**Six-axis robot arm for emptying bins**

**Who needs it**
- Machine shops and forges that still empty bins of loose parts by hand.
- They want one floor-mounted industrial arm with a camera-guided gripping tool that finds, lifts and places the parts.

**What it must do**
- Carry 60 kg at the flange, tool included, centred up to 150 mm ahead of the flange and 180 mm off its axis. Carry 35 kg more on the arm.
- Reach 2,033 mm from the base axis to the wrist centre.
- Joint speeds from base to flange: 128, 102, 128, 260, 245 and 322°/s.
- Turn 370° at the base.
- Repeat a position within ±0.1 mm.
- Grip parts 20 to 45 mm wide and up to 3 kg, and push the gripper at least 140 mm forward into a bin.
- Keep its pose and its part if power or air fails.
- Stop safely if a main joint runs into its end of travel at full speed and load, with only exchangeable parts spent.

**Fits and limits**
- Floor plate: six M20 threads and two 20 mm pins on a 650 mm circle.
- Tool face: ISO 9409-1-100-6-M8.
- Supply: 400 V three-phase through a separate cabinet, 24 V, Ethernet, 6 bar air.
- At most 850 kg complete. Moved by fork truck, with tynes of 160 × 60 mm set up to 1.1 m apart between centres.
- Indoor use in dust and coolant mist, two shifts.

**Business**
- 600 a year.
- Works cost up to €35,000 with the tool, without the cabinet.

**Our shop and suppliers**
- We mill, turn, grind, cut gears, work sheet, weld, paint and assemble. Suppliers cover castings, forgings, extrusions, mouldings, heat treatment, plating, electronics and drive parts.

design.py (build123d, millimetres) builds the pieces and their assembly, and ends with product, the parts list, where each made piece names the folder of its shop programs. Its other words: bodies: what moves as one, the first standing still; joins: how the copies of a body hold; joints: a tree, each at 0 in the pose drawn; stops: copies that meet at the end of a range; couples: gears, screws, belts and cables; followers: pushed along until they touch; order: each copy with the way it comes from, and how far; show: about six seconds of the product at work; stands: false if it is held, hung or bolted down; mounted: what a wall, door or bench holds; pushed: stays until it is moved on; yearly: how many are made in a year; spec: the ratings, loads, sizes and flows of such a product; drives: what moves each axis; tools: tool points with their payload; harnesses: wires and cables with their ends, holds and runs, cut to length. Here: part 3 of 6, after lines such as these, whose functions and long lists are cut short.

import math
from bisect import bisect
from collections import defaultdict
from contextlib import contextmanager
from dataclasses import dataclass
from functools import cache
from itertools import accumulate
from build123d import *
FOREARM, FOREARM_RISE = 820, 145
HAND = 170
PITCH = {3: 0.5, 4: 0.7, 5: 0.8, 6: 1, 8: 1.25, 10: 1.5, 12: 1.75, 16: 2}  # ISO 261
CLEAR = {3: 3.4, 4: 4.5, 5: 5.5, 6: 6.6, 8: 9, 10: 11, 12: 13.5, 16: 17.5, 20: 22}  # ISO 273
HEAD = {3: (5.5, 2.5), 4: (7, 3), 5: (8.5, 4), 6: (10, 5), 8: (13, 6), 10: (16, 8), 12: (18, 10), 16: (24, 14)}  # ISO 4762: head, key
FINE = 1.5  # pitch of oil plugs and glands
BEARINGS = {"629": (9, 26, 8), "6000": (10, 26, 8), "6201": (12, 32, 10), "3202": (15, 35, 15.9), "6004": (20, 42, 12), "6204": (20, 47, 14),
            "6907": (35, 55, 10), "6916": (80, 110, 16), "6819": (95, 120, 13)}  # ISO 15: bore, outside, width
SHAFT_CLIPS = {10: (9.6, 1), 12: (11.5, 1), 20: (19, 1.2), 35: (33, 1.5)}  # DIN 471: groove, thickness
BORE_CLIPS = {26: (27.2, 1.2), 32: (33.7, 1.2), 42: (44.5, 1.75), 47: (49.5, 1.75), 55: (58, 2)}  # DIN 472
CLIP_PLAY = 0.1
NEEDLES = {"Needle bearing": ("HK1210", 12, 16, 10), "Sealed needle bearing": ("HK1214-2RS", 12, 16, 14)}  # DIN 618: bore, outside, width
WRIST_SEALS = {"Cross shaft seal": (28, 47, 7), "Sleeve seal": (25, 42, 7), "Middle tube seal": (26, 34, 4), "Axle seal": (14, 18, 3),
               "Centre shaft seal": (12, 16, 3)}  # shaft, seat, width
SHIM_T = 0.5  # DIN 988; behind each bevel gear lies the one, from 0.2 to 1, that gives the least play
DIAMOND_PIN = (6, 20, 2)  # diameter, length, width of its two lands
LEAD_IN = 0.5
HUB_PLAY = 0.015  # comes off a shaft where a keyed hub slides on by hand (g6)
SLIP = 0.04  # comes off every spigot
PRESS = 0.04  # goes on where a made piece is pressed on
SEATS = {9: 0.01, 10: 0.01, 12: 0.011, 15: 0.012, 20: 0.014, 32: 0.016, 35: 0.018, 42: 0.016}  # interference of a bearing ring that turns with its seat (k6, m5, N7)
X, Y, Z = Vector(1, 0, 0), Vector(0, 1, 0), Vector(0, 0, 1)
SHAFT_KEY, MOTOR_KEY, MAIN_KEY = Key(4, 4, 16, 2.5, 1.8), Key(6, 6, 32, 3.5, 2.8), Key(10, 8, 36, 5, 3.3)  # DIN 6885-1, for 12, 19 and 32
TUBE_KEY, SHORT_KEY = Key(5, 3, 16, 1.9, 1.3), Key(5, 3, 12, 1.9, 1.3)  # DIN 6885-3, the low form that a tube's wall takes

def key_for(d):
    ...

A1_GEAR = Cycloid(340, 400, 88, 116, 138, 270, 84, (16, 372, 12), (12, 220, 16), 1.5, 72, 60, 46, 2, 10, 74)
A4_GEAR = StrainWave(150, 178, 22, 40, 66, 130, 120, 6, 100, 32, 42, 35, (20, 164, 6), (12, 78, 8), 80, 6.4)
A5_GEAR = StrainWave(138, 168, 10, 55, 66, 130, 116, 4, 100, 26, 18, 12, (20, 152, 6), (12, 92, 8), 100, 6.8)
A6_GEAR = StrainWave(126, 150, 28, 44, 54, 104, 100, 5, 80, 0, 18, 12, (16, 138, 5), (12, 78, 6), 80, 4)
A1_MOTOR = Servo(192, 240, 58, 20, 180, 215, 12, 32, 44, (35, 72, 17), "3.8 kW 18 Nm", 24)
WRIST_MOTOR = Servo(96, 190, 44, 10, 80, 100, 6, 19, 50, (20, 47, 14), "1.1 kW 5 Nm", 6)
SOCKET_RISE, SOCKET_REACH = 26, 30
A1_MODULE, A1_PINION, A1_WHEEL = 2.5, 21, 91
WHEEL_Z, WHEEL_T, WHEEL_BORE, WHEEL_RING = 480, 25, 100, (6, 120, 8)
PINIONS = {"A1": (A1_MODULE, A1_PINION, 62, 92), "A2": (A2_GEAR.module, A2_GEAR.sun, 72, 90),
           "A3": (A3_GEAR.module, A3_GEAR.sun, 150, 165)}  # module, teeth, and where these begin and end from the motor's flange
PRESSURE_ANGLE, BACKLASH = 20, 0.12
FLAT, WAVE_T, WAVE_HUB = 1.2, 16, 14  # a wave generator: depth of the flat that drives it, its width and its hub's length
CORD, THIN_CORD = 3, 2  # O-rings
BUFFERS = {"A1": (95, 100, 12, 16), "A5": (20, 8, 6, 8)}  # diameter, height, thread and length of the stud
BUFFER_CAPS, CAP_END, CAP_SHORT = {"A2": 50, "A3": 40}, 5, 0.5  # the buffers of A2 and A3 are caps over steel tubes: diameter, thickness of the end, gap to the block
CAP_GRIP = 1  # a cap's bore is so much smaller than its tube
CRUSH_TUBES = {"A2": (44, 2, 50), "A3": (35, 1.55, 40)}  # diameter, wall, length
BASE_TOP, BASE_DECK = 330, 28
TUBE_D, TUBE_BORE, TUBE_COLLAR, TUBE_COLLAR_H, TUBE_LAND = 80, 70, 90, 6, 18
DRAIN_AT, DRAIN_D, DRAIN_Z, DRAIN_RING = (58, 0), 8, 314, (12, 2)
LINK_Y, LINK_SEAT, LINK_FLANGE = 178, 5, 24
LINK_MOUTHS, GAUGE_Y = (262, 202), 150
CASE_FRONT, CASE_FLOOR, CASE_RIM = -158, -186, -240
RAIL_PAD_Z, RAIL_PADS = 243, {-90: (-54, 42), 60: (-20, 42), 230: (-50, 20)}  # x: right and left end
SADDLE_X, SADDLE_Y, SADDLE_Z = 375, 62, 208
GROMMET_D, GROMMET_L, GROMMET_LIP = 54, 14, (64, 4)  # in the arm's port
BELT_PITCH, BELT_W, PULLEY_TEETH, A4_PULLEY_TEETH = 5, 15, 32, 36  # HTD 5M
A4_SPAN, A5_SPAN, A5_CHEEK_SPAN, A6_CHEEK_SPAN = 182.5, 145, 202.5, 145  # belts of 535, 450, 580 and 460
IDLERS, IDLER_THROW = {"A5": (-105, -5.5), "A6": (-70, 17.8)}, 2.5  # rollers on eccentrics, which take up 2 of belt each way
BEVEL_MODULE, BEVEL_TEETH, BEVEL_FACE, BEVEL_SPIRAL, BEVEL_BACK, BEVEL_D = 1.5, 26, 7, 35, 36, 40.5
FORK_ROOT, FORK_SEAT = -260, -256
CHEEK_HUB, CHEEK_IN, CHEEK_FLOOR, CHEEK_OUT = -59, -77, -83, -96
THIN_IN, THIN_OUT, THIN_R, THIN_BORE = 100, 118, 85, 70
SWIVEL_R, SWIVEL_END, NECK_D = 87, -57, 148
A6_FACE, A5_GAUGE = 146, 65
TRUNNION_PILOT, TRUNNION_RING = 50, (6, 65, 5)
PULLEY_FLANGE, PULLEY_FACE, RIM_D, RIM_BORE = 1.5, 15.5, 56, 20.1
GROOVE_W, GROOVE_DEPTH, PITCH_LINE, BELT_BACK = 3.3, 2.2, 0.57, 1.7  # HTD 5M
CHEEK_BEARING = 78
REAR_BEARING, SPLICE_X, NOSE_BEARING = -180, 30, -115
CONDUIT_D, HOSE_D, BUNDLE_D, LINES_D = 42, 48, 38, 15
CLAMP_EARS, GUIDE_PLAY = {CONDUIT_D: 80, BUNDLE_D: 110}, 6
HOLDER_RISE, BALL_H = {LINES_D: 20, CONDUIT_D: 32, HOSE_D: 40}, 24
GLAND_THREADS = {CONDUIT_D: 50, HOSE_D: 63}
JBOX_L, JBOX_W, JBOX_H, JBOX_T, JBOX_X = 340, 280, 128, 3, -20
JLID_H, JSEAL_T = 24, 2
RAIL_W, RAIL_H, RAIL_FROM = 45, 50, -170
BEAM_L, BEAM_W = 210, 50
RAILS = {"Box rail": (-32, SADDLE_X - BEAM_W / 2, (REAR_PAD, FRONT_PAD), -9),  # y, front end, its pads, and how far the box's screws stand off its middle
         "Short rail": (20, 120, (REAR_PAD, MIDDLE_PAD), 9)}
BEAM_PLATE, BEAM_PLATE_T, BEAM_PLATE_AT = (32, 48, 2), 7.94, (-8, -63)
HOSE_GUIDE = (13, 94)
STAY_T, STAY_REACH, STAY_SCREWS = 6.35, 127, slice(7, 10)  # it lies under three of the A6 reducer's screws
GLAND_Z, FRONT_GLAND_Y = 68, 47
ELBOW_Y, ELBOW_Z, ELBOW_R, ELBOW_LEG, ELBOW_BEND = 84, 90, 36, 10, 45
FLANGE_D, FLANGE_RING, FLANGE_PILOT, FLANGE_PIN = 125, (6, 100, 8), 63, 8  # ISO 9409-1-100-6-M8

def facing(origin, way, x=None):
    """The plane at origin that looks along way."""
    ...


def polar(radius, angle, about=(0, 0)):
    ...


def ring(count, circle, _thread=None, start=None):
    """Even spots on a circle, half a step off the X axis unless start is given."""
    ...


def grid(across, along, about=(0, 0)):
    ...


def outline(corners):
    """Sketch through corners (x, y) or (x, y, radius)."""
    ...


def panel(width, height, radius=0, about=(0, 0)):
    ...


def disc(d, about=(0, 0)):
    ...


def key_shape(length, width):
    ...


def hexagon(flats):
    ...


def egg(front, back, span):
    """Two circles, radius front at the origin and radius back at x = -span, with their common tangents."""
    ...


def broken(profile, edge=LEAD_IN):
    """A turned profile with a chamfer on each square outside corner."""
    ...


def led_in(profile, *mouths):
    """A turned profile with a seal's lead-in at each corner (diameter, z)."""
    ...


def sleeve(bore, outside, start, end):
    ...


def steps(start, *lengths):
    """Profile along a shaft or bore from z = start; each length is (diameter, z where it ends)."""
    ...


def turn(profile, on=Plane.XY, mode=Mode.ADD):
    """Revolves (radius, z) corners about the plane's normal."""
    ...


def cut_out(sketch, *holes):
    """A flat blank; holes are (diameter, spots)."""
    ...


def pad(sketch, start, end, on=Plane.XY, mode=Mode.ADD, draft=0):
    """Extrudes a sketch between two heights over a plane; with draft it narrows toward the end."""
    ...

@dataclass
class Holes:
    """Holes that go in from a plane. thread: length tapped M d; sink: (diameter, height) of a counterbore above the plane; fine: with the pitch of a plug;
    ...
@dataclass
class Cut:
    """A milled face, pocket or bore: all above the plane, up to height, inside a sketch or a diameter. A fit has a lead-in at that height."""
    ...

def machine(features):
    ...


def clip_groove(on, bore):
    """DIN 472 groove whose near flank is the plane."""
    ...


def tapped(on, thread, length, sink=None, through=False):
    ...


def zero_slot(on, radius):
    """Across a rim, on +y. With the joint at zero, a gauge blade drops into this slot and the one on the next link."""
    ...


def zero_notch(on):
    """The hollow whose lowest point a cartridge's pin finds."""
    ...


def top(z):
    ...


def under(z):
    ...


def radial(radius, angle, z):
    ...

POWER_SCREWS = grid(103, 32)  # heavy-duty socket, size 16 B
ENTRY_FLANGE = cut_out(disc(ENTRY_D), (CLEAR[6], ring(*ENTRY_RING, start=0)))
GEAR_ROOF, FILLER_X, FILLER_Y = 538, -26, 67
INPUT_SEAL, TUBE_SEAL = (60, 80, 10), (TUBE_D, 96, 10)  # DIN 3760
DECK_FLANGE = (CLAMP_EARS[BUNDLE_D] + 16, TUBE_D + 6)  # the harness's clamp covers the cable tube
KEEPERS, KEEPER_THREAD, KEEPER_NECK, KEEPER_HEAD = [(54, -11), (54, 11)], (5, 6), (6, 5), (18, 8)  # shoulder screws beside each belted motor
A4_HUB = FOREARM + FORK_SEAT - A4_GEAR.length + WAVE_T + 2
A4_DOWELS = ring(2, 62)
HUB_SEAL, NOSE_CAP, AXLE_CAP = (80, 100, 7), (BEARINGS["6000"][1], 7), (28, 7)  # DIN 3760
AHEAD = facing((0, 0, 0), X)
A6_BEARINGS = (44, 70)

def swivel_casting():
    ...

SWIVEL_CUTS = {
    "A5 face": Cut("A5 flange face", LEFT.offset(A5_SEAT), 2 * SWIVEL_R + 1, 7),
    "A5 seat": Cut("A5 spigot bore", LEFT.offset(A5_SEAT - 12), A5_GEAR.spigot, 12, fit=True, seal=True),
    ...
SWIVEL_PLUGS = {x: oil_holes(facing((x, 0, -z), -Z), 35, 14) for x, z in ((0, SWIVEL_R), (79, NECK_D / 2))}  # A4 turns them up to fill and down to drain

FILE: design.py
def make_swivel_housing():
    with BuildPart() as swivel:
        add(swivel_casting())
        machine(SWIVEL_CUTS | SWIVEL_PLUGS)
    return swivel.part


TRUNNION = led_in([*steps(BEVEL_BACK - 3, (TRUNNION_PILOT - SLIP, -SWIVEL_END), (80, -CHEEK_FLOOR), (88, 1.5 - CHEEK_FLOOR)),
                   *steps(1.5 - CHEEK_FLOOR, (76, -CHEEK_FLOOR), (42, BEVEL_BACK), (36, BEVEL_BACK - 3))], (42, -CHEEK_FLOOR))
TRUNNION_GROOVE, TRUNNION_O_RING = (TRUNNION_PILOT, -SWIVEL_END - 6, THIN_CORD), (46.5, THIN_CORD)
TRUNNION_CUTS = {"clip": clip_groove(top(CHEEK_BEARING), 42),
                 "screws": Holes(top(20 - SWIVEL_END), ring(*TRUNNION_RING), CLEAR[5], 20, through=True, sink=(9.5, 6))}


def make_trunnion():
    with BuildPart() as trunnion:
        turn(broken(TRUNNION))
        o_ring_groove(*TRUNNION_GROOVE)
        machine(TRUNNION_CUTS)
    return trunnion.part


FLANGE_T, SKIRT_D, SKIRT_L = HAND - A6_FACE, 134, 15
FLANGE_PIN_AT = polar(FLANGE_RING[1] / 2, 90)
TOOL_FLANGE = [(0, 0), *steps(0, (A6_GEAR.output, -4), (A6_GEAR.body + 2, -SKIRT_L)), *steps(-SKIRT_L, (SKIRT_D, 0), (FLANGE_D, FLANGE_T)),
               *steps(FLANGE_T, (FLANGE_PILOT, FLANGE_T - 6)), (0, FLANGE_T - 6)]
FLANGE_CUTS = {"screws": Holes(top(15), ring(*A6_GEAR.output_ring), CLEAR[6], 15, through=True, sink=(11, FLANGE_T - 15)),
               "tool": Holes(top(FLANGE_T), ring(*FLANGE_RING, start=0), 8, thread=14),
               "pin": Holes(top(FLANGE_T), [FLANGE_PIN_AT], FLANGE_PIN, 9, reamed=True),
               "zero": zero_slot(top(FLANGE_T), FLANGE_D / 2),
               "flutes": Cut("flutes of the skirt", under(1), disc(SKIRT_D + 32) - disc(SKIRT_D + 1) + [disc(13, at) for at in ring(24, SKIRT_D + 10)], SKIRT_L + 1)}


def make_tool_flange():
    with BuildPart() as flange:
        turn(broken(TOOL_FLANGE, 0.8))
        machine(FLANGE_CUTS)
    return flange.part


# ================================================================ gears
def flank(module, teeth, over=0):
    """(radius, half angle) up an involute tooth, from its root to its tip."""
    pitch = module * teeth / 2
    base, root, tip = pitch * math.cos(math.radians(PRESSURE_ANGLE)), pitch - 1.25 * module, pitch + module + over

    def involute(radius):
        angle = math.acos(base / max(radius, base))
        return math.tan(angle) - angle

    start = max(base, root)
    return [(r, math.degrees((math.pi * module / 2 - BACKLASH) / (2 * pitch) + involute(pitch) - involute(r))) for r in sorted({root, start, (start + tip) / 2, tip})]


@cache
def gear(module, teeth):
    """Spur gear with a tooth on +x."""
    side, step = flank(module, teeth), 360 / teeth
    up, down = ([polar(r, way * a) for r, a in side] for way in (-1, 1))
    with BuildLine(mode=Mode.PRIVATE) as tooth:
        for points in (up, down):
            ThreePointArc(*points[-3:])
            if len(points) > 3:
                Line(*points[:2])
        ThreePointArc(up[-1], (side[-1][0], 0), down[-1])
        Line(down[0], polar(side[0][0], step - side[0][1]))
    return all_round(tooth.edges(), teeth)


def all_round(edges, count):
    """The sketch that a tooth or lobe closes when it is repeated about the origin."""
    return Sketch([Face(Wire([edge.rotate(Axis.Z, 360 * k / count) for k in range(count) for edge in edges]))])


def meshing(teeth, mate, mate_angle, toward):
    """The angle of a gear whose mate lies in that direction."""
    return toward + (mate * (toward + 180 - mate_angle) - 180) / teeth


PINION_HUB, PINION_BODY, RUN_OUT = (2, 42), 45, 20


def pinion_profile(axis):
    module, teeth, start, end = PINIONS[axis]
    body = [(PINION_BODY, start - RUN_OUT)] * (start - RUN_OUT > PINION_HUB[1])
    return [*steps(PINION_HUB[0], (INPUT_SEAL[0], PINION_HUB[1]), *body, (module * (teeth + 2), end)), *steps(end, (0, A1_MOTOR.shaft_length), (A1_MOTOR.shaft, PINION_HUB[0]))]


def pinion_neck(axis):
    """Diameter and ends of the room in which the hob runs out."""
    module, teeth, start, _ = PINIONS[axis]
    return math.floor(module * (teeth - 2.5)), start - RUN_OUT, start


PINION_CUTS = {"keyway": Cut("keyway", under(40), panel(18, MAIN_KEY.width, 3.3, (13, 0)), 40 - PINION_HUB[0])}  # deeper than the key, for the cutter's round corners


def make_pinion(axis):
    module, teeth, start, end = PINIONS[axis]
    neck, *span = pinion_neck(axis)
    with BuildPart() as pinion:
        turn(broken(pinion_profile(axis)))
        turn(sleeve(neck, INPUT_SEAL[0], *span), mode=Mode.SUBTRACT)
        Hole(CLEAR[8] / 2)
        pad(disc(module * (teeth + 4)) - gear(module, teeth), start, end, mode=Mode.SUBTRACT)
        machine(PINION_CUTS)
    return pinion.part


WHEEL = sleeve(WHEEL_BORE, A1_MODULE * (A1_WHEEL + 2), 0, WHEEL_T)
WHEEL_CUTS = {"screws": Holes(top(WHEEL_T), ring(*WHEEL_RING), CLEAR[8], WHEEL_T, through=True)}


def make_centre_wheel():
    with BuildPart() as wheel:
        pad(gear(A1_MODULE, A1_WHEEL), 0, WHEEL_T)
        Hole(WHEEL_BORE / 2)
        chamfer(wheel.edges().sort_by(SortBy.LENGTH)[-2:], LEAD_IN)
        machine(WHEEL_CUTS)
    return wheel.part


def keyway(bore):
    reach = bore / 2 + key_for(bore).rise
    return panel(reach, key_for(bore).width, 0, (reach / 2, 0))


def set_screw_hole(hub, bore, z):
    """Opposite the key."""
    return tapped(facing((-hub / 2, 0, z), -X), 4, (hub - bore) / 2 + 0.6, through=True)


BEVEL_FRONT, BEVEL_HUB, BEVEL_SCREW = 16.3, 32, 30
BEVEL_KEYS = {12: (26, SHAFT_KEY), 20: (29, SHORT_KEY)}  # by the bore: the key's middle, and the key
BEVEL_KEYWAYS = {12: BEVEL_FRONT, 20: 22.5}  # where the keyway begins: in the wide bore it keeps behind the teeth
BEVELS = {"Bevel gear 20": (20, "right"), "Bevel gear 20 left": (20, "left"), "Bevel gear 12": (12, "left")}
BEVEL_LEAD = 220  # a spiral gear rolls into mesh as if screwed in at this lead
BEVEL_END = BEVEL_BACK - SHIM_T
BEVEL_CONE = BEVEL_MODULE * BEVEL_TEETH / math.sqrt(2)


def on_cone(share, over, across=0):
    """A point of a mitre gear: along the pitch cone from its apex, over it, and across the tooth."""
    return Vector(BEVEL_CONE + over, across * math.sqrt(2), BEVEL_CONE - over) * (share / math.sqrt(2))


def bevel_profile(bore):
    toe, heel, root = (on_cone(*at) for at in ((1 - BEVEL_FACE / BEVEL_CONE, BEVEL_MODULE), (1, BEVEL_MODULE), (1, 0)))
    rim, back_cone = BEVEL_D / 2, root.X + root.Z  # the heel is turned off to pass the bearings' shoulders
    return [(bore / 2, BEVEL_FRONT), (toe.X + toe.Z - BEVEL_FRONT, BEVEL_FRONT), (toe.X, toe.Z), (rim, rim * heel.Z / heel.X), (rim, back_cone - rim),
            (BEVEL_HUB / 2, back_cone - BEVEL_HUB / 2), (BEVEL_HUB / 2, BEVEL_END), (bore / 2, BEVEL_END)]


def bevel_flank():
    """One side of a tooth gap on the back cone, from the root up."""
    teeth = BEVEL_TEETH * math.sqrt(2)
    return [on_cone(1, x - BEVEL_CONE, y) for x, y in (polar(r, 180 / teeth - a) for r, a in flank(BEVEL_MODULE, teeth, 0.3))]


def bevel_gap(share, hand):
    """A tooth gap's section at a share of the pitch cone, turned on by the spiral."""
    left = [p * share for p in bevel_flank()]
    right = [Vector(p.X, -p.Y, p.Z) for p in left]
    rim = Wire([edge for side in (left, right) for edge in (Edge.make_three_point_arc(*side[1:]), Edge.make_line(*side[:2]))] + [Edge.make_line(left[k], right[k]) for k in (0, -1)])
    return rim.rotate(Axis.Z, math.degrees(math.sqrt(2) * math.tan(math.radians(BEVEL_SPIRAL)) * math.log(share)) * (1 if hand == "right" else -1))


def make_bevel_gear(bore, hand):  # spiral mitre gear, ground after hardening, from a gear maker
    gap = Solid.make_loft([bevel_gap(share, hand) for share in (0.68, 0.81, 0.94, 1.07)])
    with BuildPart() as bevel:
        turn(bevel_profile(bore))
        chamfer([e for e in bevel.edges().filter_by(GeomType.CIRCLE) if math.isclose(e.radius, bore / 2)], LEAD_IN)
        with PolarLocations(0, BEVEL_TEETH):
            add(gap, mode=Mode.SUBTRACT)
        pad(keyway(bore), BEVEL_KEYWAYS[bore], BEVEL_BACK, mode=Mode.SUBTRACT)
        machine({"screw": set_screw_hole(BEVEL_HUB, bore, BEVEL_SCREW)})
    return bevel.part


# ================================================================ pulleys, belts and shafts of the wrist
def pulley_d(teeth):
    return teeth * BELT_PITCH / math.pi - 2 * PITCH_LINE


@dataclass(frozen=True)
class Pulley:
    """Boss, flange and teeth along z. Without a tail it is closed by a rim under the shaft's circlip, which comes off for a new belt; nest is a bearing seat (diameter, depth) in the far end."""
    bore: float
    boss: float
    boss_length: float
    tail: float = 0
    nest: tuple = ()
    teeth: int = PULLEY_TEETH
    screw: float = 0

    @property
    def face(self):
        return self.boss_length + PULLEY_FLANGE, self.boss_length + PULLEY_FLANGE + PULLEY_FACE

    @property
    def length(self):
        return self.face[1] + (self.tail or PULLEY_FLANGE)

    @property
    def profile(self):
        tip, end = pulley_d(self.teeth), self.face[1] + self.tail
        teeth = [(tip, self.face[1])] + [(math.floor(tip - 2 * GROOVE_DEPTH - 1), end)] * bool(self.tail)
        return [*steps(0, (self.boss, self.boss_length), (round(tip + 6), self.face[0]), *teeth), *steps(end, *[(d - SEATS.get(d, 0), end - deep) for d, deep in self.nest], (self.bore, 0))]


PULLEYS = {"motor": Pulley(WRIST_MOTOR.shaft, 36, 28, 1.5, screw=14), "shaft": Pulley(20, 27, 6),
           "tube": Pulley(35, 41, 6, 8, ((42, 12),), A4_PULLEY_TEETH), "sleeve": Pulley(20, 26, 6, 3, ((32, 10), (29, 13))), "axle": Pulley(12, 18, 2.5, 1.5)}


def pulley_groove(teeth):
    root = pulley_d(teeth) / 2 - GROOVE_DEPTH
    with BuildSketch() as groove:
        with Locations((root + GROOVE_W, 0)):
            SlotOverall(2 * GROOVE_W, GROOVE_W)
    return groove.sketch


def make_pulley(kind):
    size = PULLEYS[kind]
    with BuildSketch() as grooves:
        with PolarLocations(0, size.teeth):
            add(pulley_groove(size.teeth))
    with BuildPart() as pulley:
        turn(broken(size.profile))
        pad(grooves.sketch, *size.face, mode=Mode.SUBTRACT)
        pad(keyway(size.bore), 0, size.length, mode=Mode.SUBTRACT)
        if size.screw:
            machine({"screw": set_screw_hole(size.boss, size.bore, size.screw)})
    return pulley.part


PULLEY_RIM = [(RIM_BORE / 2, 0.3), (RIM_BORE / 2 + 0.3, 0), (RIM_D / 2 - 2.5, 0), (RIM_D / 2, 0.5), (RIM_D / 2, PULLEY_FLANGE), (RIM_BORE / 2, PULLEY_FLANGE)]


def make_pulley_rim():
    with BuildPart() as rim:
        turn(PULLEY_RIM)
    return rim.part


def make_belt(span, teeth=PULLEY_TEETH):  # its back, without the teeth
    with BuildPart() as belt:
        for thick, mode in ((BELT_BACK, Mode.ADD), (0, Mode.SUBTRACT)):
            pad(egg(pulley_d(teeth) / 2 + thick, pulley_d(PULLEY_TEETH) / 2 + thick, span), (PULLEY_FACE - BELT_W) / 2, (PULLEY_FACE + BELT_W) / 2, mode=mode)
    return belt.part


def dented_loop(radius, span, idler, roller):
    """Round two equal pulleys, at the origin and at x = -span, with a roller pressed into the run on its side."""
    way = math.copysign(1, idler[1])
    wraps = [math.degrees(math.atan2(abs(idler[1]), run) + math.acos((radius + roller) / math.hypot(run, idler[1]))) for run in (-idler[0], span + idler[0])]
    with BuildSketch() as loop:
        with BuildLine():
            front = CenterArc((0, 0), radius, -90 * way, (270 - wraps[0]) * way)
            dent = CenterArc(idler, roller, -wraps[0] * way, (sum(wraps) - 180) * way)
            back = CenterArc((-span, 0), radius, wraps[1] * way, (270 - wraps[1]) * way)
            for a, b in ((front, dent), (dent, back), (back, front)):
                Line(a @ 1, b @ 0)
        make_face()
    return loop.sketch


def make_cheek_belt(span, idler):  # its back, without the teeth
    with BuildPart() as belt:
        for thick, mode in ((BELT_BACK, Mode.ADD), (0, Mode.SUBTRACT)):
            pad(dented_loop(pulley_d(PULLEY_TEETH) / 2 + thick, span, idler, BEARINGS["3202"][1] / 2 + BELT_BACK - thick),
                (PULLEY_FACE - BELT_W) / 2, (PULLEY_FACE + BELT_W) / 2, mode=mode)
    return belt.part


@dataclass(frozen=True)
class Shaft:
    """Lengths as for steps(); a tube's hollow likewise, from its end back to its start. keys are (middle, key), clips a circlip's near face; a flat runs between two heights;
    leads: the shoulders (diameter, z) that a seal's lip climbs; screw: the end (-1 or 1) that is tapped; centred: its start has a centre hole."""
    start: float
    lengths: tuple
    hollow: tuple = ()
    keys: tuple = ()
    clips: tuple = ()
    flat: tuple = ()
    leads: tuple = ()
    screw: int = 0
    centred: bool = False

    def diameter(self, z):
        return next(round(d) for d, end in self.lengths if z <= end)

    @property
    def end(self):
        return self.lengths[-1][1]

    @property
    def profile(self):
        return led_in([*steps(self.start, *self.lengths), *steps(self.end, *(self.hollow or [(0, self.start)]))], *self.leads)

    @property
    def grooves(self):
        """(floor, from, to)"""
        return [(floor, z, z + thick + CLIP_PLAY) for z in self.clips for floor, thick in [SHAFT_CLIPS[self.diameter(z)]]]

    @property
    def threads(self):
        return {"end": tapped(top(self.end) if self.screw > 0 else under(self.start), 5, 12)} if self.screw else {}

    def key_seat(self, z, key):
        return facing((self.diameter(z) / 2 - key.sunk, 0, z), X, Z)

    @property
    def cuts(self):
        seats = {z: Cut("key seat", self.key_seat(z, key), key_shape(key.length + 0.2, key.width), 3) for z, key in self.keys}
        if self.flat:
            shoulder, end = self.flat
            middle, way = (shoulder + end) / 2, math.copysign(4, end - shoulder)
            seats["flat"] = Cut("flat", facing((self.diameter(middle) / 2 - FLAT, 0, middle + way), X, Z), panel(abs(end - shoulder) + 8, 40), 2)
        return seats


def tight(d):
    """A shaft under a bearing's inner ring."""
    return d + SEATS[d]


def sliding(d):
    """A shaft under a hub that goes on by hand."""
    return d - HUB_PLAY


A6_LEVEL, A5_LEVEL = CHEEK_BEARING, CHEEK_BEARING + 22.5  # where the pulleys' bosses begin in the cheek
A5_TOP = A5_LEVEL + PULLEYS["shaft"].length
NEST_Z = A6_LEVEL + PULLEYS["sleeve"].length - BEARINGS["6201"][2]
A5_APEX, A6_APEX = FOREARM - A5_CHEEK_SPAN, FOREARM - A6_CHEEK_SPAN
A4_REAR, A4_FRONT = A4_HUB - REAR_BEARING, WAVE_T + WAVE_HUB
A5_REAR = A5_APEX - REAR_BEARING + PULLEYS["tube"].length
CENTRE_END = A6_APEX - CASE_RIM + 16.5
ROOT_Z, NOSE_Z = -FORK_SEAT - A5_CHEEK_SPAN, -NOSE_BEARING - A6_CHEEK_SPAN  # far faces of the middle tube's and the centre shaft's bearings in the fork
A5_WAVE, A6_WAVE = A5_GEAR.length - THIN_IN - 2 - WAVE_T, A6_FACE - A6_GEAR.length + 2 + WAVE_T  # the wave generators' faces inside the cups
A5_TAIL = A5_WAVE - 25 - BEARINGS["629"][2]
TAIL_COLLAR, A5_END_PLAY = (22, 34, 3), 0.5  # bore, outside and height of the tail bearing's shoulder, and the room that it leaves
CENTRE_HOLE = 2
NIP = 0.3  # a shaft ends so far short of what its end screw clamps
SPLICE_Z, SPLICE_D, SPLICE_L = A5_APEX - SPLICE_X, 22, 30  # the middle tube's tail is pressed in here, behind the centre shaft's steady bearing
STEADY_Z, TUBE_NOSE, NEEDLE_SEAT = SPLICE_Z - SPLICE_L - 15, 3, (16, 15)
SEAL_SPIGOT, SEAL_SLEEVE_L = (32, -5), 14  # the outer tube's front end: diameter and shoulder


def cross_shaft(level):
    clip, journal = level + PULLEYS["shaft"].length, (WRIST_SEALS["Cross shaft seal"][0], CHEEK_BEARING - 14)
    return Shaft(BEVEL_FRONT, ((sliding(20), BEVEL_BACK), (tight(20), BEVEL_BACK + 14), journal, (tight(20), CHEEK_BEARING), (sliding(20), clip + 3)),
                 keys=(BEVEL_KEYS[20], (level + 12, TUBE_KEY)), clips=(clip,), leads=(journal,))


SHAFTS = {  # z runs away from the apex of the bevel gear, or from the wave generator
    "outer": Shaft(-13, ((SEAL_SPIGOT[0] + PRESS, SEAL_SPIGOT[1]), (tight(35), A4_FRONT + 10), (40, A4_REAR - 10), (tight(35), A4_REAR + 18.5)), ((28, -13),),
                   ((A4_REAR + 9, TUBE_KEY),), (-1.6,), flat=(A4_FRONT, SEAL_SPIGOT[1])),
    "middle": Shaft(TUBE_NOSE, ((sliding(20), ROOT_Z - 14), (tight(20), ROOT_Z), (26, SPLICE_Z)),
                    ((SPLICE_D, SPLICE_Z - SPLICE_L), (NEEDLE_SEAT[0], STEADY_Z), (14, TUBE_NOSE + NEEDLE_SEAT[1]), (NEEDLE_SEAT[0], TUBE_NOSE)), (BEVEL_KEYS[20],)),
    "tail": Shaft(SPLICE_Z - SPLICE_L + 1, ((SPLICE_D + PRESS, SPLICE_Z), (26, A5_REAR - 12), (tight(20), A5_REAR), (sliding(20), A5_REAR + 15.5)), ((14, SPLICE_Z - SPLICE_L + 1),),
                  ((A5_REAR + 6.5, SHORT_KEY),), (A5_REAR + 13,), leads=((26, A5_REAR - 12),)),
    "centre": Shaft(NOSE_Z - 11.5, ((tight(10), NOSE_Z), (sliding(12), CENTRE_END)), keys=(BEVEL_KEYS[12], (CENTRE_END - 9, SHAFT_KEY)),
                    clips=(BEVEL_BACK, NOSE_Z - 9.1), centred=True),
    "A5 cross": cross_shaft(A5_LEVEL),
    "A6 cross": cross_shaft(A6_LEVEL),
    "sleeve": Shaft(BEVEL_FRONT, ((sliding(20), BEVEL_BACK), (tight(20), BEVEL_BACK + 12), (25, CHEEK_BEARING - 12), (tight(20), CHEEK_BEARING), (sliding(20), NEST_Z - 0.5)),
                    ((14.5, BEVEL_FRONT + 3.5), (WRIST_SEALS["Axle seal"][1], BEVEL_FRONT)), (BEVEL_KEYS[20], (A6_LEVEL + 6.5, SHORT_KEY)), (NEST_Z - 3,), leads=((25, CHEEK_BEARING - 12),)),
    "A5 input": Shaft(A5_TAIL + NIP, ((tight(9), A5_WAVE + NIP), (sliding(12), A5_WAVE + WAVE_T + WAVE_HUB), (14, NEST_Z), (tight(12), NEST_Z + 10), (sliding(12), A5_TOP + 3)),
                      keys=((A5_TOP - 10, SHAFT_KEY),), clips=(A5_TOP,), flat=(A5_WAVE + WAVE_T + WAVE_HUB, A5_WAVE + 1), screw=-1),
    "A6 input": Shaft(BEVEL_FRONT, ((sliding(12), A6_BEARINGS[0]), (tight(12), A6_BEARINGS[0] + 10), (16, A6_BEARINGS[1]), (tight(12), A6_BEARINGS[1] + 9), (sliding(12), A6_WAVE - NIP)),
                      keys=(BEVEL_KEYS[12],), flat=(A6_WAVE - WAVE_T - WAVE_HUB - NIP, A6_WAVE - NIP), screw=1)}


def make_shaft(kind):
    size = SHAFTS[kind]
    with BuildPart() as shaft:
        turn(broken(size.profile))
        for floor, *flanks in size.grooves:
            turn(sleeve(floor, floor + 4, *flanks), mode=Mode.SUBTRACT)
        if size.centred:
            turn([(0, 0), (CENTRE_HOLE, 0), (0, CENTRE_HOLE)], top(size.start), Mode.SUBTRACT)
        machine(size.cuts | size.threads)
    return shaft.part


SEAL_SLEEVE = broken([*steps(0, (39, SEAL_SLEEVE_L)), *steps(SEAL_SLEEVE_L, (SEAL_SPIGOT[0], 5), (WRIST_SEALS["Middle tube seal"][1], 0))])


def make_seal_sleeve():  # on the outer tube's end, it carries the seal that runs on the middle tube
    with BuildPart() as carrier:
        turn(SEAL_SLEEVE)
    return carrier.part


SPACERS = {"Pulley spacer": (20.1, 27, A5_LEVEL - A6_LEVEL), "A5 gear spacer": (20.1, 27, ROOT_Z - BEARINGS["6204"][2] - BEVEL_BACK),
           "A6 gear spacer": (12.1, 18, A6_BEARINGS[0] - BEVEL_BACK), "Generator spacer": (9.1, 14.5, A5_WAVE - A5_TAIL - BEARINGS["629"][2])}  # bore, outside, length


def spacer_profile(name):
    bore, outside, length = SPACERS[name]
    return broken(sleeve(bore, outside, 0, length), 0.3)


def make_spacer(name):
    with BuildPart() as spacer:
        turn(spacer_profile(name))
    return spacer.part


IDLER_FEET = {axis: level + CHEEK_FLOOR + (sum(PULLEYS["shaft"].face) - BEARINGS["3202"][2]) / 2 for axis, level in (("A5", A5_LEVEL), ("A6", A6_LEVEL))}


def eccentric_profile(axis):
    journal, _, wide = BEARINGS["3202"]
    return broken([(0, 0), *steps(0, (19, IDLER_FEET[axis]), (journal + SEATS[journal], IDLER_FEET[axis] + wide)), (0, IDLER_FEET[axis] + wide)], 0.3)


def eccentric_cuts(axis):
    high = IDLER_FEET[axis] + BEARINGS["3202"][2]
    return {"screw": Holes(top(high), [(IDLER_THROW, 0)], 6.4, high, through=True), "spanner": Holes(top(high), [(-4.5, 0)], 2.5, 5)}


def make_eccentric(axis):  # a pin spanner turns it about its screw, which then clamps it
    with BuildPart() as eccentric:
        turn(eccentric_profile(axis))
        machine(eccentric_cuts(axis))
    return eccentric.part


# ================================================================ cycloidal reducers
MAIN_BEARING, CRANK_JOURNAL = (30, 16), 28  # what a main bearing adds to the carrier's diameter, and its width


def o_ring_seat(d, z, cord=CORD):
    """Floor and flanks of a groove that squeezes the cord by a fifth."""
    return d - 1.6 * cord, z - 0.7 * cord, z + 0.7 * cord


def o_ring_groove(d, z, cord=CORD):
    floor, *flanks = o_ring_seat(d, z, cord)
    turn(sleeve(floor, d + 2, *flanks), mode=Mode.SUBTRACT)


def make_cycloid_case(size):
    first, last, end, *_ = size.levels
    seat, planets = size.carrier + MAIN_BEARING[0], size.crank_circle + size.module * (size.planet + 2) + 3
    with BuildPart() as case:
        turn(broken([*steps(LINK_SEAT + 2, (size.body, size.flange_from), (size.flange, size.flange_to), (size.body - SLIP, size.length)),
                     *steps(size.length, (planets, end), (seat, last), (size.pin_circle, first), (seat, LINK_SEAT + 2))], 1))
        o_ring_groove(size.body, size.flange_to + 6)
        with Locations(*[(*spot, (first + last) / 2) for spot in ring(size.pins, size.pin_circle, start=0)]):
            Cylinder(size.pin / 2, last - first - 2)
        if size.notch:
            machine({"zero": zero_notch(radial(size.body / 2, size.notch, LINK_Y + LINK_SEAT - GAUGE_Y))})
        machine({"screws": Holes(top(size.flange_to), ring(*size.case_ring), CLEAR[size.case_ring[2]], size.flange_to - size.flange_from, through=True)})
    return case.part


def carrier_threads(size):
    return Holes(under(0), ring(*size.carrier_ring), size.carrier_ring[2], size.levels[0] - 4, size.levels[0] - 7)


def make_cycloid_carrier(size):
    first, last, end, *_ = size.levels
    with BuildPart() as carrier:
        turn(broken(led_in(sleeve(size.bore, size.carrier - SLIP, 0, first), (A1_GEAR.bore, 0)), 1))
        with Locations(*[(*spot, (first + last) / 2) for spot in ring(3, size.crank_circle)]):
            Cylinder(size.cam / 2 - size.throw - 1, last - first)
        turn(sleeve(size.bore or 40, size.carrier - SLIP, last, end))
        for low, high in ((first - MAIN_BEARING[1] - 1.1, first - MAIN_BEARING[1] - 0.1), (last + MAIN_BEARING[1] + 0.1, end - 1)):  # shoulders of the main bearings
            turn(sleeve(size.carrier - 10, size.carrier + 8, low, high))
        if size.bore:
            turn(sleeve(0, BEARINGS["6819"][1], end - BEARINGS["6819"][2], end), mode=Mode.SUBTRACT)
            pad(disc(DRAIN_D, DRAIN_AT), 0, first, mode=Mode.SUBTRACT)  # oil way to the base's drain
        machine({"cranks": Holes(top(end), ring(3, size.crank_circle, start=0), CRANK_JOURNAL, end - first + 12, through=True), "ring": carrier_threads(size)})
    return carrier.part


def make_cycloid_bearing(size):
    return make_ring(size.carrier + 0.04, size.carrier + MAIN_BEARING[0], MAIN_BEARING[1])


def make_cycloid_seal(size):
    return make_lip_seal(size.carrier, size.carrier + MAIN_BEARING[0], 5)


def make_cycloid_disc(size):  # its needle bearings are left out
    first, last, *_ = size.levels
    lobes = size.pins - 1

    def rim(turns):
        t = 360 * turns / lobes
        pin, swing = Vector(polar(size.pin_circle / 2, t)), Vector(polar(size.throw, size.pins * t))
        return pin - swing - (pin - swing * size.pins).normalized() * (size.pin / 2 + 0.1)

    with BuildLine() as lobe:
        Spline(*[rim(k / 16) for k in range(17)])
    with BuildPart() as wheel:
        pad(all_round(lobe.edges(), lobes), 0, (last - first) / 2 - 1.2)
        Hole((size.crank_circle - size.cam) / 2 - 10)
        with PolarLocations(size.crank_circle / 2, 6):
            Hole(size.cam / 2)
    return wheel.part


def make_cycloid_crank(size):
    first, last, _, low, high = size.levels
    with BuildPart() as crank:
        pad(disc(CRANK_JOURNAL - 0.06), first - 11, low)
        for way, start, end in ((1, first + 0.1, (first + last) / 2), (-1, (first + last) / 2, last - 0.1)):
            pad(disc(size.cam - 0.08, (way * size.throw, 0)), start, end)
        pad(gear(size.module, size.planet), low, high)
    return crank.part


def make_centre_shaft():
    _, _, end, low, high = A1_GEAR.levels
    journal, _, wide = BEARINGS["6819"]
    seat = WHEEL_Z - BASE_TOP
    with BuildPart() as shaft:
        pad(gear(A1_GEAR.module, A1_GEAR.sun), low, high)
        turn([(0, end - wide + 1), *steps(end - wide + 1, (journal - 0.06, end + 0.1), (WHEEL_BORE, seat - 12), (138, seat), (WHEEL_BORE - SLIP, GEAR_ROOF - BASE_TOP),
                                          (journal, GEAR_ROOF - BASE_TOP + wide - 1)), (0, GEAR_ROOF - BASE_TOP + wide - 1)])
        pad(disc(A1_GEAR.bore), 0, GEAR_ROOF, mode=Mode.SUBTRACT)
        machine({"wheel": WHEEL_THREADS})
    return shaft.part


WHEEL_THREADS = Holes(top(WHEEL_Z - BASE_TOP), ring(*WHEEL_RING), 8, thread=12, through=True)


# ================================================================ strain wave gears
OUTPUT_T, CUP_WALL, ROLLER_Z, ROLLER = 24, 1.5, 15, 6


def rollers(size, play=0):
    """The crossed rollers as one ring."""
    return [polar(ROLLER + play, angle, (size.output / 2, ROLLER_Z)) for angle in range(0, 360, 90)]


def make_wave_case(size):
    with BuildPart() as case:
        turn(broken([*steps(size.proud, (size.body, size.flange_from), (size.flange, size.flange_to), (size.spigot - SLIP, size.length)),
                     *steps(size.length, (size.cup + 0.2, size.length - 18), (size.cup + 6, OUTPUT_T + 1), (size.output + 0.4, size.proud))], 1))
        turn(rollers(size), mode=Mode.SUBTRACT)
        o_ring_groove(size.spigot, size.flange_to + 5)
        if size is A5_GEAR:  # ordered with a zero notch
            machine({"zero": zero_notch(facing((-A5_GAUGE, 0, size.proud), -Z))})
        machine({"screws": Holes(top(size.flange_to), ring(*size.case_ring), CLEAR[size.case_ring[2]], size.flange_to - size.flange_from, through=True)})
    return case.part


def make_wave_rollers(size):
    with BuildPart() as bearing:
        turn(rollers(size))
    return bearing.part


def output_holes(size):
    thread = size.output_ring[2]
    if size is A4_GEAR:
        return Holes(under(0), ring(*size.output_ring), CLEAR[thread], OUTPUT_T, through=True)
    return Holes(under(0), ring(*size.output_ring), thread, thread=15)


def make_flexspline(size):
    with BuildPart() as output:
        turn(broken(sleeve(size.way, size.output - SLIP, 0, OUTPUT_T)))
        turn(sleeve(size.cup - 2 * CUP_WALL, size.cup, OUTPUT_T, size.length - 2))
        turn(rollers(size, 0.08), mode=Mode.SUBTRACT)
        if size is A5_GEAR:  # ordered with a seat for the sealing cap, and a G7 bore for the input shaft's tail bearing, whose shoulder keeps the shaft from being thrust out
            shoulder = THIN_IN + A5_TAIL + BEARINGS["629"][2] + A5_END_PLAY
            turn([(0, 0), *steps(0, (THIN_BORE, 4), (AXLE_CAP[0], 4 + AXLE_CAP[1]), (size.way + 0.02, OUTPUT_T)), (0, OUTPUT_T)], mode=Mode.SUBTRACT)
            turn(sleeve(*TAIL_COLLAR[:2], shoulder, shoulder + TAIL_COLLAR[2]))
        if size is A4_GEAR:
            machine({"dowels": Holes(under(0), A4_DOWELS, 6, 12, reamed=True)})
        machine({"ring": output_holes(size)})
    return output.part


def make_wave_generator(size):  # round, not oval
    with BuildPart() as generator:
        turn(sleeve(0, size.cup - 2 * CUP_WALL - 0.08, size.length - 2 - WAVE_T, size.length - 2))
        turn(broken(sleeve(0, size.hub, size.length - WAVE_T, size.length - 2 + WAVE_HUB)))
        pad(disc(size.bore) & panel(size.bore, size.bore + 2, 0, (-FLAT, 0)), 0, size.length + WAVE_HUB, mode=Mode.SUBTRACT)
    return generator.part


# ================================================================ servo motors
SHAFT_THREAD = tapped(under(-A1_MOTOR.shaft_length), 8, 20)


def fluted(size, inset=0):
    """The motor's square, with its corners set back for the screws."""
    half, notch = size.side / 2 - inset, size.circle / math.sqrt(8) - size.screw - inset / 3
    corner = [(half, notch - size.screw, 3), (notch + size.screw, notch, 3), (notch, notch, size.screw / 2), (notch, notch + size.screw, 3), (notch - size.screw, half, 3)]
    return outline([(*tuple(Vector(x, y).rotate(Axis.Z, angle))[:2], radius) for angle in range(0, 360, 90) for x, y, radius in corner])


def make_motor_housing(size):
    first, shield = size.levels[0], size.shield
    journal, seat, wide = size.bearing
    with BuildPart() as housing:
        pad(panel(size.side, size.side) & disc(size.circle + 2 * size.screw + 1), 0, size.foot)
        pad(fluted(size, 2), size.foot, size.body)
        pad(fluted(size), size.body - 74, size.body)  # rear shield
        turn(broken(sleeve(0, size.spigot - SLIP, -4, 1)))
        turn([(0, -4), *steps(-4, (seat - 4, 0), (journal + 1, 2), (seat, 2 + wide), (seat - 6, first), (0.84 * size.side, shield), (seat - 6, shield + 2),
                              (seat, size.body - 2), (journal + 1, size.body)), (0, size.body)], mode=Mode.SUBTRACT)
        machine({"screws": Holes(under(0), ring(4, size.circle), size.screw + 2, size.foot, through=True)})
    return housing.part

def make_motor_cap(size):
    knob, shoulder = size.side / 9.6, size.body + 34
    with BuildPart() as cap:
        pad(fluted(size), size.body, shoulder)
        pad(outline([(*at, 6) for at in ring(8, 0.9 * size.side)]), shoulder, size.length + 4, draft=8)
        turn([(0, size.length), (knob, size.length), (0.9 * knob, size.length + knob, 3), (0, size.length + knob)])  # over the shaft's end, for the release tool
        with Locations(*[(*at, size.length + 4) for at in ring(8, 0.74 * size.side)]):  # screw heads
            Cylinder(knob / 5, 4)
        turn(sleeve(0, 0.72 * size.side, size.body, size.length - 2), mode=Mode.SUBTRACT)
    return cap.part


def make_motor_stator(size):
    first, last, *_ = size.levels
    with BuildPart() as stator:
        turn(sleeve(size.side / 2 + 1.2, 0.84 * size.side, first + 10, last - 10))
        turn([(*corner, 4) for corner in sleeve(0.56 * size.side, 0.78 * size.side, first + 1, last)])  # winding heads
    return stator.part


def make_motor_rotor(size):
    first, last, brake, _ = size.levels
    journal, _, wide = size.bearing
    with BuildPart() as rotor:
        turn(broken([(0, -size.shaft_length), *steps(-size.shaft_length, (size.shaft, 0), (journal - 0.06, wide + 2.1), (journal + 6, first + 10), (size.side / 2, last - 10),
                                                     (journal + 6, size.shield + 1.9), (journal - 0.06, size.tail + 20)), (0, size.tail + 20)]))
        turn(broken(sleeve(0, 0.6 * size.side, brake + 4.2, brake + 7.8)))  # the brake's friction disc
        key = key_for(size.shaft)
        pad(key_shape(key.length, key.width), 0, size.shaft / 2 + key.height - key.sunk, facing((0, 0, key.length / 2 + 5 - size.shaft_length), X, Z))
        if size is not WRIST_MOTOR:
            machine({"centre": SHAFT_THREAD})
    return rotor.part


def make_motor_brake(size):
    *_, brake, back = size.levels
    with BuildPart() as magnet:
        turn(sleeve(size.bearing[0] + 10, (0.7 if size.short else 0.76) * size.side, brake, back))
        turn(sleeve(0, 0.6 * size.side + 2, brake + 4, brake + 8), mode=Mode.SUBTRACT)  # the friction disc runs here
    return magnet.part


def make_resolver(size):
    with BuildPart() as resolver:
        turn(broken(sleeve(size.bearing[0] + 1, size.bearing[0] + 34, size.tail, size.tail + 18), 2))
    return resolver.part


def make_motor_socket():  # angled, for an M23 plug on +x
    with BuildPart() as socket:
        pad(disc(32), 0, 5)
        turn([(0, 0), (11.5, 0), (11.5, SOCKET_RISE + 14, 7), (0, SOCKET_RISE + 14)])
        pad(disc(22), 0, SOCKET_REACH, facing((0, 0, SOCKET_RISE), X))
    return socket.part


# ================================================================ standard parts
def shank(d, length):
    tip = PITCH.get(d, FINE) / 2
    return [(0, -length), (d / 2 - tip, -length), (d / 2, tip - length), (d / 2, 0)]


def make_screw(d, length):  # ISO 4762
    head, key = HEAD[d]
    with BuildPart() as screw:
        turn([*shank(d, length), (head / 2, 0), (head / 2, 0.9 * d), (head / 2 - d / 10, d), (0, d)])
        pad(hexagon(key), d, 0.45 * d, mode=Mode.SUBTRACT)
    return screw.part


def make_button_screw(d, length):  # ISO 7380
    head, key = {4: (7.6, 2.5), 6: (10.5, 4)}[d]
    with BuildPart() as screw:
        turn([*shank(d, length), (head / 2, 0), (head / 2, 0.55 * d, 0.48 * d), (0, 0.55 * d)])
        pad(hexagon(key), d, 0.2 * d, mode=Mode.SUBTRACT)
    return screw.part


def make_shoulder_screw():
    with BuildPart() as screw:
        turn(broken([*shank(*KEEPER_THREAD), *steps(0, KEEPER_NECK, KEEPER_HEAD), (0, KEEPER_HEAD[1])], 0.1))
        pad(hexagon(3), KEEPER_HEAD[1], KEEPER_NECK[1], mode=Mode.SUBTRACT)
    return screw.part


def make_bolt(d, length):  # ISO 4017
    with BuildPart() as bolt:
        turn([*shank(d, length), (0, 0)])
        pad(hexagon(1.5 * d), 0, 0.625 * d)
    return bolt.part


def make_set_screw(d, length):  # ISO 4026
    with BuildPart() as screw:
        turn([*shank(d, length), (0, 0)])
        pad(hexagon(d / 2), 0, -d / 2, mode=Mode.SUBTRACT)
    return screw.part


def make_ring(bore, outside, width):
    with BuildPart() as plain:
        turn(broken(sleeve(bore, outside, 0, width), 0.3))
    return plain.part


def make_inner_ring(kind):  # with its balls as one ring
    bore, outside, width = BEARINGS[kind]
    with BuildPart() as inner:
        turn(broken(sleeve(bore, bore + 0.32 * (outside - bore), 0, width), 0.3))
        with Locations((0, 0, width / 2)):
            Torus((bore + outside) / 4, 0.14 * (outside - bore))
    return inner.part


def make_outer_ring(kind):
    bore, outside, width = BEARINGS[kind]
    with BuildPart() as outer:
        turn(broken(sleeve(bore + 0.32 * (outside - bore) + 0.6, outside, 0, width), 0.3))
        with Locations((0, 0, width / 2)):
            Torus((bore + outside) / 4, 0.14 * (outside - bore) + 0.05, mode=Mode.SUBTRACT)
    return outer.part


def make_needle_bearing(name):  # cup and needles as one ring, with their running play
    _, bore, outside, width = NEEDLES[name]
    return make_ring(bore + 0.02, outside + 0.02, width)


def make_lip_seal(bore, outside, width):  # DIN 3760, open toward +z
    slim = min((outside - bore) / 13, 1)
    lip, rim = bore / 2 - 0.2 * slim, (outside + PRESS) / 2
    with BuildPart() as seal:
        turn([(lip + 1.5 * slim, 0), (rim, 0), (rim, width), (rim - 2 * slim, width), (rim - 2 * slim, 1.8 * slim), (lip + 3 * slim, 1.8 * slim), (lip + 2.2 * slim, 0.9 * width),
              (lip, 0.7 * width)])
    return seal.part


def o_ring_bore(spigot):
    return spigot - 5


def make_o_ring(bore, cord=CORD):
    with BuildPart() as seal:
        Torus((bore + cord) / 2, cord / 2)
    return seal.part


def make_sealing_cap(d, width):  # open toward -z
    with BuildPart() as cap:
        turn(broken([(0, width), *steps(width, (d, 0)), *steps(0, (d - 3, width - 1.5)), (0, width - 1.5)]))
    return cap.part


def make_circlip(d):  # DIN 471 on a shaft, DIN 472 in a bore
    groove, thick = {**SHAFT_CLIPS, **BORE_CLIPS}[d]
    with BuildPart() as clip:
        revolve(Plane.XZ * outline(sleeve(groove, groove + (min(2 + d / 4, 8) if d in SHAFT_CLIPS else -d / 6), 0, thick)), Axis.Z, 335)
    return clip.part


def make_key(size):
    with BuildPart() as key:
        extrude(key_shape(size.length, size.width), size.height)
    return key.part


COUPLING_D, COUPLING_HUB, SPIDER_T, SPIDER_CORE = 40, 17, 16, 20  # jaw coupling, size 19


def coupling_screw(bore):
    return set_screw_hole(COUPLING_D, bore, -COUPLING_HUB / 2)


def claws(count, start):
    return [outline([(0, 0), *[polar(COUPLING_D, start + 360 * k / count + way * 15) for way in (-1, 1)]]) & disc(COUPLING_D) for k in range(count)]


def make_coupling_hub(bore, start):
    with BuildPart() as hub:
        turn(sleeve(bore, COUPLING_D, -COUPLING_HUB, 0))
        chamfer(hub.faces().sort_by(Axis.Z)[0].edges(), LEAD_IN)
        pad(keyway(bore), -COUPLING_HUB, 0, mode=Mode.SUBTRACT)
        for claw in claws(3, start):
            pad(claw - disc(SPIDER_CORE + 1), 0, SPIDER_T - 2)
        machine({"screw": coupling_screw(bore)})
    return hub.part


def make_coupling_spider():
    with BuildPart() as spider:
        pad(disc(SPIDER_CORE) + claws(6, 0), 0, SPIDER_T)
        Hole(SPIDER_CORE / 2 - 3)
    return spider.part


STUD, PLUG_STUD = 10, 12  # threaded length of gauges, holders and posts; of oil plugs
GAUGE_PINS = {"Zeroing cartridge": 87.5, "Short zeroing cartridge": 22}


def make_diamond_pin():
    d, length, land = DIAMOND_PIN
    edge = math.sqrt(d ** 2 - land ** 2) / 2
    with BuildPart() as pin:
        turn(broken([(0, 0), *steps(0, (d + PRESS, length / 2), (d - 1, length / 2 + 1), (d - SLIP, length)), (0, length)]))
        for way in (1, -1):
            pad(outline([(way * land, 0), (way * land / 4, 1.5 * edge), (way * d, d), (way * d, -d), (way * land / 4, -1.5 * edge)]), length / 2, length, mode=Mode.SUBTRACT)
    return pin.part


def make_buffer(axis):
    d, high, *thread = BUFFERS[axis]
    with BuildPart() as buffer:
        turn([*shank(*thread), (d / 2, 0), (d / 2, high / 10), (0.46 * d, high, high / 6), (0, high)])
    return buffer.part


def make_buffer_cap(axis):  # it takes a touch at teaching speed by itself
    d, (tube, _, length) = BUFFER_CAPS[axis], CRUSH_TUBES[axis]
    with BuildPart() as cap:
        turn([(0, CAP_SHORT), (d / 2, CAP_SHORT), (d / 2, length + CAP_END, CAP_END), (0, length + CAP_END)])
        turn([(0, 0), (tube / 2 + LEAD_IN, 0), *steps(2, (tube - CAP_GRIP, length)), (0, length)], mode=Mode.SUBTRACT)
    return cap.part


def make_oil_plug():  # DIN 908
    with BuildPart() as plug:
        turn([*shank(12, PLUG_STUD), (8.5, 0), (8.5, 3), (0, 3)])
        pad(hexagon(6), 3, -3, mode=Mode.SUBTRACT)
    return plug.part


def make_filler_plug():  # it seals in its taper thread, with the head clear of the cast skin; drawn without the taper
    with BuildPart() as plug:
        turn([*shank(12, STUD), (6, 2), (10, 2), (10, 6, 2), (0, 6)])
        pad(hexagon(6), 6, 1, mode=Mode.SUBTRACT)
    return plug.part


def make_zeroing_cartridge(reach):  # its sprung pin stands 1 off the next link until the probe pushes it into the notch
    with BuildPart() as gauge:
        turn([*shank(8, STUD), (6, 0), (6, 10, 2), (0, 10)])
        pad(hexagon(14), 0, 5)
        turn([(0, 0), (2, 0), (2, 2 - reach), (0, -reach)])
    return gauge.part


def make_lifting_eye():  # DIN 580 M12
    with BuildPart() as eye:
        turn([*shank(12, 2 * STUD), (15, 0), (15, 6), (8, 12), (0, 12)])
        with Locations(facing((0, 0, 26), X)):
            Torus(21, 6)
    return eye.part


# ================================================================ dress pack
HOLDER_W, CLAMP_FOOT, CLAMP_H, GLAND_THREAD_L = 30, 6, 24, 12


def holder_ring(d, tilt):
    return Plane(Pos(0, 0, BALL_H if tilt else 0) * Rot(0, -tilt, 0) * Pos(0, 0, HOLDER_RISE[d]) * AHEAD.location)


def make_conduit_holder(d, tilt=0):  # with a tilt it stands on a ball joint
    on = holder_ring(d, tilt)
    with BuildPart() as holder:
        turn([*shank(8, STUD), (10, 0), (10, 12), (0, 12)])
        if tilt:
            with Locations((0, 0, BALL_H)):
                Sphere(14)
            pad(disc(18), 0, 14, Plane((0, 0, BALL_H), z_dir=on.y_dir))
        turn(broken(sleeve(0, d + 12, -HOLDER_W / 2, HOLDER_W / 2), 1.5), on)
        pad(panel(d + 23, 14, 3), 4 - HOLDER_W / 2, HOLDER_W / 2 - 4, on)  # hinge and latch
        pad(disc(d), -d, d, on, Mode.SUBTRACT)
    return holder.part


A6_SCREW_SEAT = facing((A6_FACE, 0, 0), -X).location * Pos(0, 0, A6_GEAR.flange_from) * Rot(180, 0, 0)
STAY_STEP = 360 / A6_GEAR.case_ring[0]
STAY_SPOTS = [polar(A6_GEAR.case_ring[1] / 2, k * STAY_STEP) for k in (-1, 0, 1)]
STAY_BLANK = cut_out(outline([(48, -40), (67, -40, 5), (92, -15, 20), (STAY_REACH + 14, -14, 12), (STAY_REACH + 14, 14, 12), (92, 15, 20), (67, 40, 5), (48, 40)]),
                     (A6_GEAR.body + 0.6, [(0, 0)]))
STAY_CUTS = {"screws": Holes(top(STAY_T), STAY_SPOTS, CLEAR[5], STAY_T, through=True),
             "holder": Holes(top(STAY_T), [(STAY_REACH, 0)], 8, thread=STAY_T, through=True)}


def make_hose_stay():  # holds the hose's end beside the flange, so that A6 turns without winding it
    with BuildPart() as stay:
        extrude(STAY_BLANK, STAY_T)
        machine(STAY_CUTS)
    return stay.part


def post_thread(d, length):
    return tapped(top(length), d, min(2 * d, length - 3), through=True)


def make_post(d, length):  # hexagon spacer, male and female
    with BuildPart() as post:
        turn([*shank(d, min(STUD, 1.5 * d)), (0, 0)])
        pad(hexagon(2 * d + 1), 0, length)
        machine({"thread": post_thread(d, length)})
    return post.part


def clamp_collar(d, play=0):
    pad(disc(d + 16), 0, CLAMP_H)
    bore = (d + play) / 2
    turn([(0, 0), (bore + 2, 0), (bore, 2), (bore, CLAMP_H - 2), (bore + 2, CLAMP_H), (0, CLAMP_H)], mode=Mode.SUBTRACT)


def make_cable_clamp(d, play=0):  # split, with a rubber lining; with play it has none, and only guides
    flange = DECK_FLANGE if d == BUNDLE_D else (CLAMP_EARS[d] + 16, 22)
    with BuildPart() as clamp:
        pad(cut_out(key_shape(*flange), (CLEAR[6], ring(2, CLAMP_EARS[d], start=0))), 0, CLAMP_FOOT)
        clamp_collar(d, play)
        if d == BUNDLE_D:  # a bead that closes on the back of the tube seal
            turn(sleeve(TUBE_D + 3, flange[1] - 0.4, -1, 0))
    return clamp.part


def make_cable_entry():  # split; its conductive insert seals round each cable and presses on its bared screen
    with BuildPart() as entry:
        pad(ENTRY_FLANGE, 0, CLAMP_FOOT)
        clamp_collar(BUNDLE_D)
    return entry.part


def make_conduit_grommet():  # slit, so that it goes round the conduit
    with BuildPart() as grommet:
        turn(broken([*steps(-GROMMET_L, (GROMMET_D + 0.4, 0), GROMMET_LIP), *steps(GROMMET_LIP[1], (CONDUIT_D, -GROMMET_L))], 1))
    return grommet.part


def make_gland(thread, bore):  # also a socket or air union for a panel
    with BuildPart() as gland:
        turn([*shank(thread, GLAND_THREAD_L), (thread / 2 + 2, 0), (thread / 2 + 1, 12 + thread / 3, 1.5), (0, 12 + thread / 3)])
        pad(hexagon(round(1.1 * thread + 4)), 0, 4 + thread // 12)
        pad(disc(bore), 50, -GLAND_THREAD_L if bore in GLAND_THREADS else 6, mode=Mode.SUBTRACT)
    return gland.part


ELBOW_MOUTH = Plane(Pos(ELBOW_R, 0, ELBOW_LEG) * Rot(0, ELBOW_BEND, 0) * Pos(-ELBOW_R, 0))


def make_conduit_elbow():
    thread = GLAND_THREADS[CONDUIT_D]
    with BuildPart() as elbow:
        turn([*shank(thread, GLAND_THREAD_L), (0, 0)])
        pad(hexagon(thread + 9), 0, ELBOW_LEG)
        Hole(CONDUIT_D / 2)
        revolve(top(ELBOW_LEG) * (disc(thread) - disc(CONDUIT_D)), Axis((ELBOW_R, 0, ELBOW_LEG), Y), ELBOW_BEND)
        turn(broken(sleeve(CONDUIT_D, thread + 4, 0, 24), 1), ELBOW_MOUTH)
    return elbow.part


NUT_T = 5


def make_lock_nut(thread):
    with BuildPart() as nut:
        extrude(cut_out(hexagon(round(1.1 * thread + 3)), (thread, [(0, 0)])), NUT_T)
    return nut.part


POWER_INSERT = 16


def make_power_socket():  # heavy-duty, size 16 B, with its locking lever
    with BuildPart() as socket:
        pad(cut_out(panel(113, 44, 5), (CLEAR[4], POWER_SCREWS)), 0, 4)
        pad(panel(94, 43, 6), 4, 29)
        pad(panel(84, 34, 7), 0, -POWER_INSERT)
        pad(panel(101, 10), 12, 46)  # lever, open
        pad(panel(94, 12), 29, 40, mode=Mode.SUBTRACT)
        pad(panel(86, 35, 4), 22, 29, mode=Mode.SUBTRACT)
    return socket.part


def rail_section():
    slot = [(0, -4), (4, -4), (4, -9), (12, -6), (12, 6), (4, 9), (4, 4), (0, 4)]
    side = [(RAIL_W / 2, -RAIL_H / 2), *[(RAIL_W / 2 - deep, z) for deep, z in slot], (RAIL_W / 2, RAIL_H / 2)]
    side += [(y, RAIL_H / 2 - deep) for y, deep in ((3, 0), (3, 4), (-3, 4), (-3, 0))]
    return side + [(-y, -z) for y, z in side]


JBOX_Z, RAIL_SINK = RAIL_PAD_Z + RAIL_H, (14, 13)


def rail_cuts(name):
    *_, pads, off = RAILS[name]
    return {"pads": Holes(top(RAIL_H / 2 - RAIL_SINK[1]), [(x, 0) for x in pads], CLEAR[8], RAIL_H - RAIL_SINK[1], through=True, sink=RAIL_SINK),
            "box": Holes(top(RAIL_H / 2), [(JBOX_X + x, off) for x in (-120, 120)], 6, thread=13)}


JBOX_SCREWS = [(x, y + off) for name, (y, *_) in RAILS.items() for x, off in rail_cuts(name)["box"].spots]


def rail_extrusion(name):
    with BuildPart() as rail:
        pad(outline(rail_section()), RAIL_FROM, RAILS[name][1], Plane.YZ)
    return rail.part


def make_box_rail(name="Box rail"):
    with BuildPart() as rail:
        add(rail_extrusion(name))
        machine(rail_cuts(name))
    return rail.part


SADDLE_T, SADDLE_W = 19.05, 152
SADDLE_BLANK = panel(SADDLE_W, RAIL_PAD_Z - SADDLE_Z, 3, (0, (RAIL_PAD_Z + SADDLE_Z) / 2)) - disc(166, (0, FOREARM_RISE))
SADDLE_CUTS = {"screws": Holes(facing((0, RAIL_PAD_Z, SADDLE_T / 2), Y), ring(2, 2 * SADDLE_Y, start=0), CLEAR[8], RAIL_PAD_Z - SADDLE_Z, through=True)}


def make_saddle():
    with BuildPart() as saddle:
        extrude(SADDLE_BLANK, SADDLE_T)
        machine(SADDLE_CUTS)
    return saddle.part


BEAM_CUTS = {"screws": Holes(top(RAIL_H - 10), ring(2, 2 * SADDLE_Y), CLEAR[8], RAIL_H - 10, through=True, sink=(15, 10)),
             "holder": Holes(top(RAIL_H), [HOSE_GUIDE], 8, thread=14),
             "plate": Holes(facing((*BEAM_PLATE_AT, RAIL_H), Z), ring(2, 32), 4, thread=10)}
BEAM_PLATE_BLANK = panel(*BEAM_PLATE)
BEAM_PLATE_CUTS = {"screws": Holes(top(BEAM_PLATE_T - 4.4), BEAM_CUTS["plate"].spots, CLEAR[4], BEAM_PLATE_T - 4.4, through=True, sink=(8, 4.4))}


def make_beam_plate():  # a bright mark on the arm, by which the cell's camera checks its calibration
    with BuildPart() as plate:
        extrude(BEAM_PLATE_BLANK, BEAM_PLATE_T)
        machine(BEAM_PLATE_CUTS)
    return plate.part


def make_cross_beam():
    with BuildPart() as beam:
        extrude(panel(BEAM_W, BEAM_L), RAIL_H)
        machine(BEAM_CUTS)
    return beam.part


@dataclass
class Sheet:
    """A flat floor with walls bent up square, at an inside radius of one thickness. A wall is (way out, distance, length of the bend, shape)."""
    thick: float
    floor: object
    walls: list


def bend_up(sheet):
    thick = sheet.thick
    pad(sheet.floor, 0, thick)
    for way, far, length, shape in sheet.walls:
        on = Plane(way * far + Z * 2 * thick, Z.cross(way), way)
        revolve(Plane(on.origin, on.x_dir, -Z) * panel(length, thick, 0, (0, 1.5 * thick)), Axis(on.origin, on.x_dir), 90)
        pad(shape, thick, 2 * thick, on)


JLID_SCREWS = grid(JBOX_L - 20, JBOX_W - 20)
JBOX_THREADS = Holes(top(JBOX_H), JLID_SCREWS, 5, thread=12)
JLID_HOLES = Holes(top(8), JLID_SCREWS, CLEAR[5], 8, through=True, sink=(10, JLID_H))
GLAND_SEATS = {CONDUIT_D: facing((-JBOX_L / 2, ELBOW_Y, ELBOW_Z), -X, (0, -10, -1)), HOSE_D: facing((JBOX_L / 2, FRONT_GLAND_Y, GLAND_Z), X)}
UNITS = {"Terminal block": (0, 112), "Network coupler": (0, 80), "Air manifold": (0, 48)}  # in the junction box
UNIT_L, UNIT_W, UNIT_H = 44, 22, 56
UNIT_THREADS = Holes(under(0), ring(2, 30, start=0), 4, thread=10)


def enclosure_room(wall):
    """Inside the walls and the corner posts."""
    return panel(JBOX_L - 2 * wall, JBOX_W - 2 * wall) - [panel(2 * (15 + wall), 2 * (15 + wall), 5 + wall, at) for at in grid(JBOX_L, JBOX_W)]
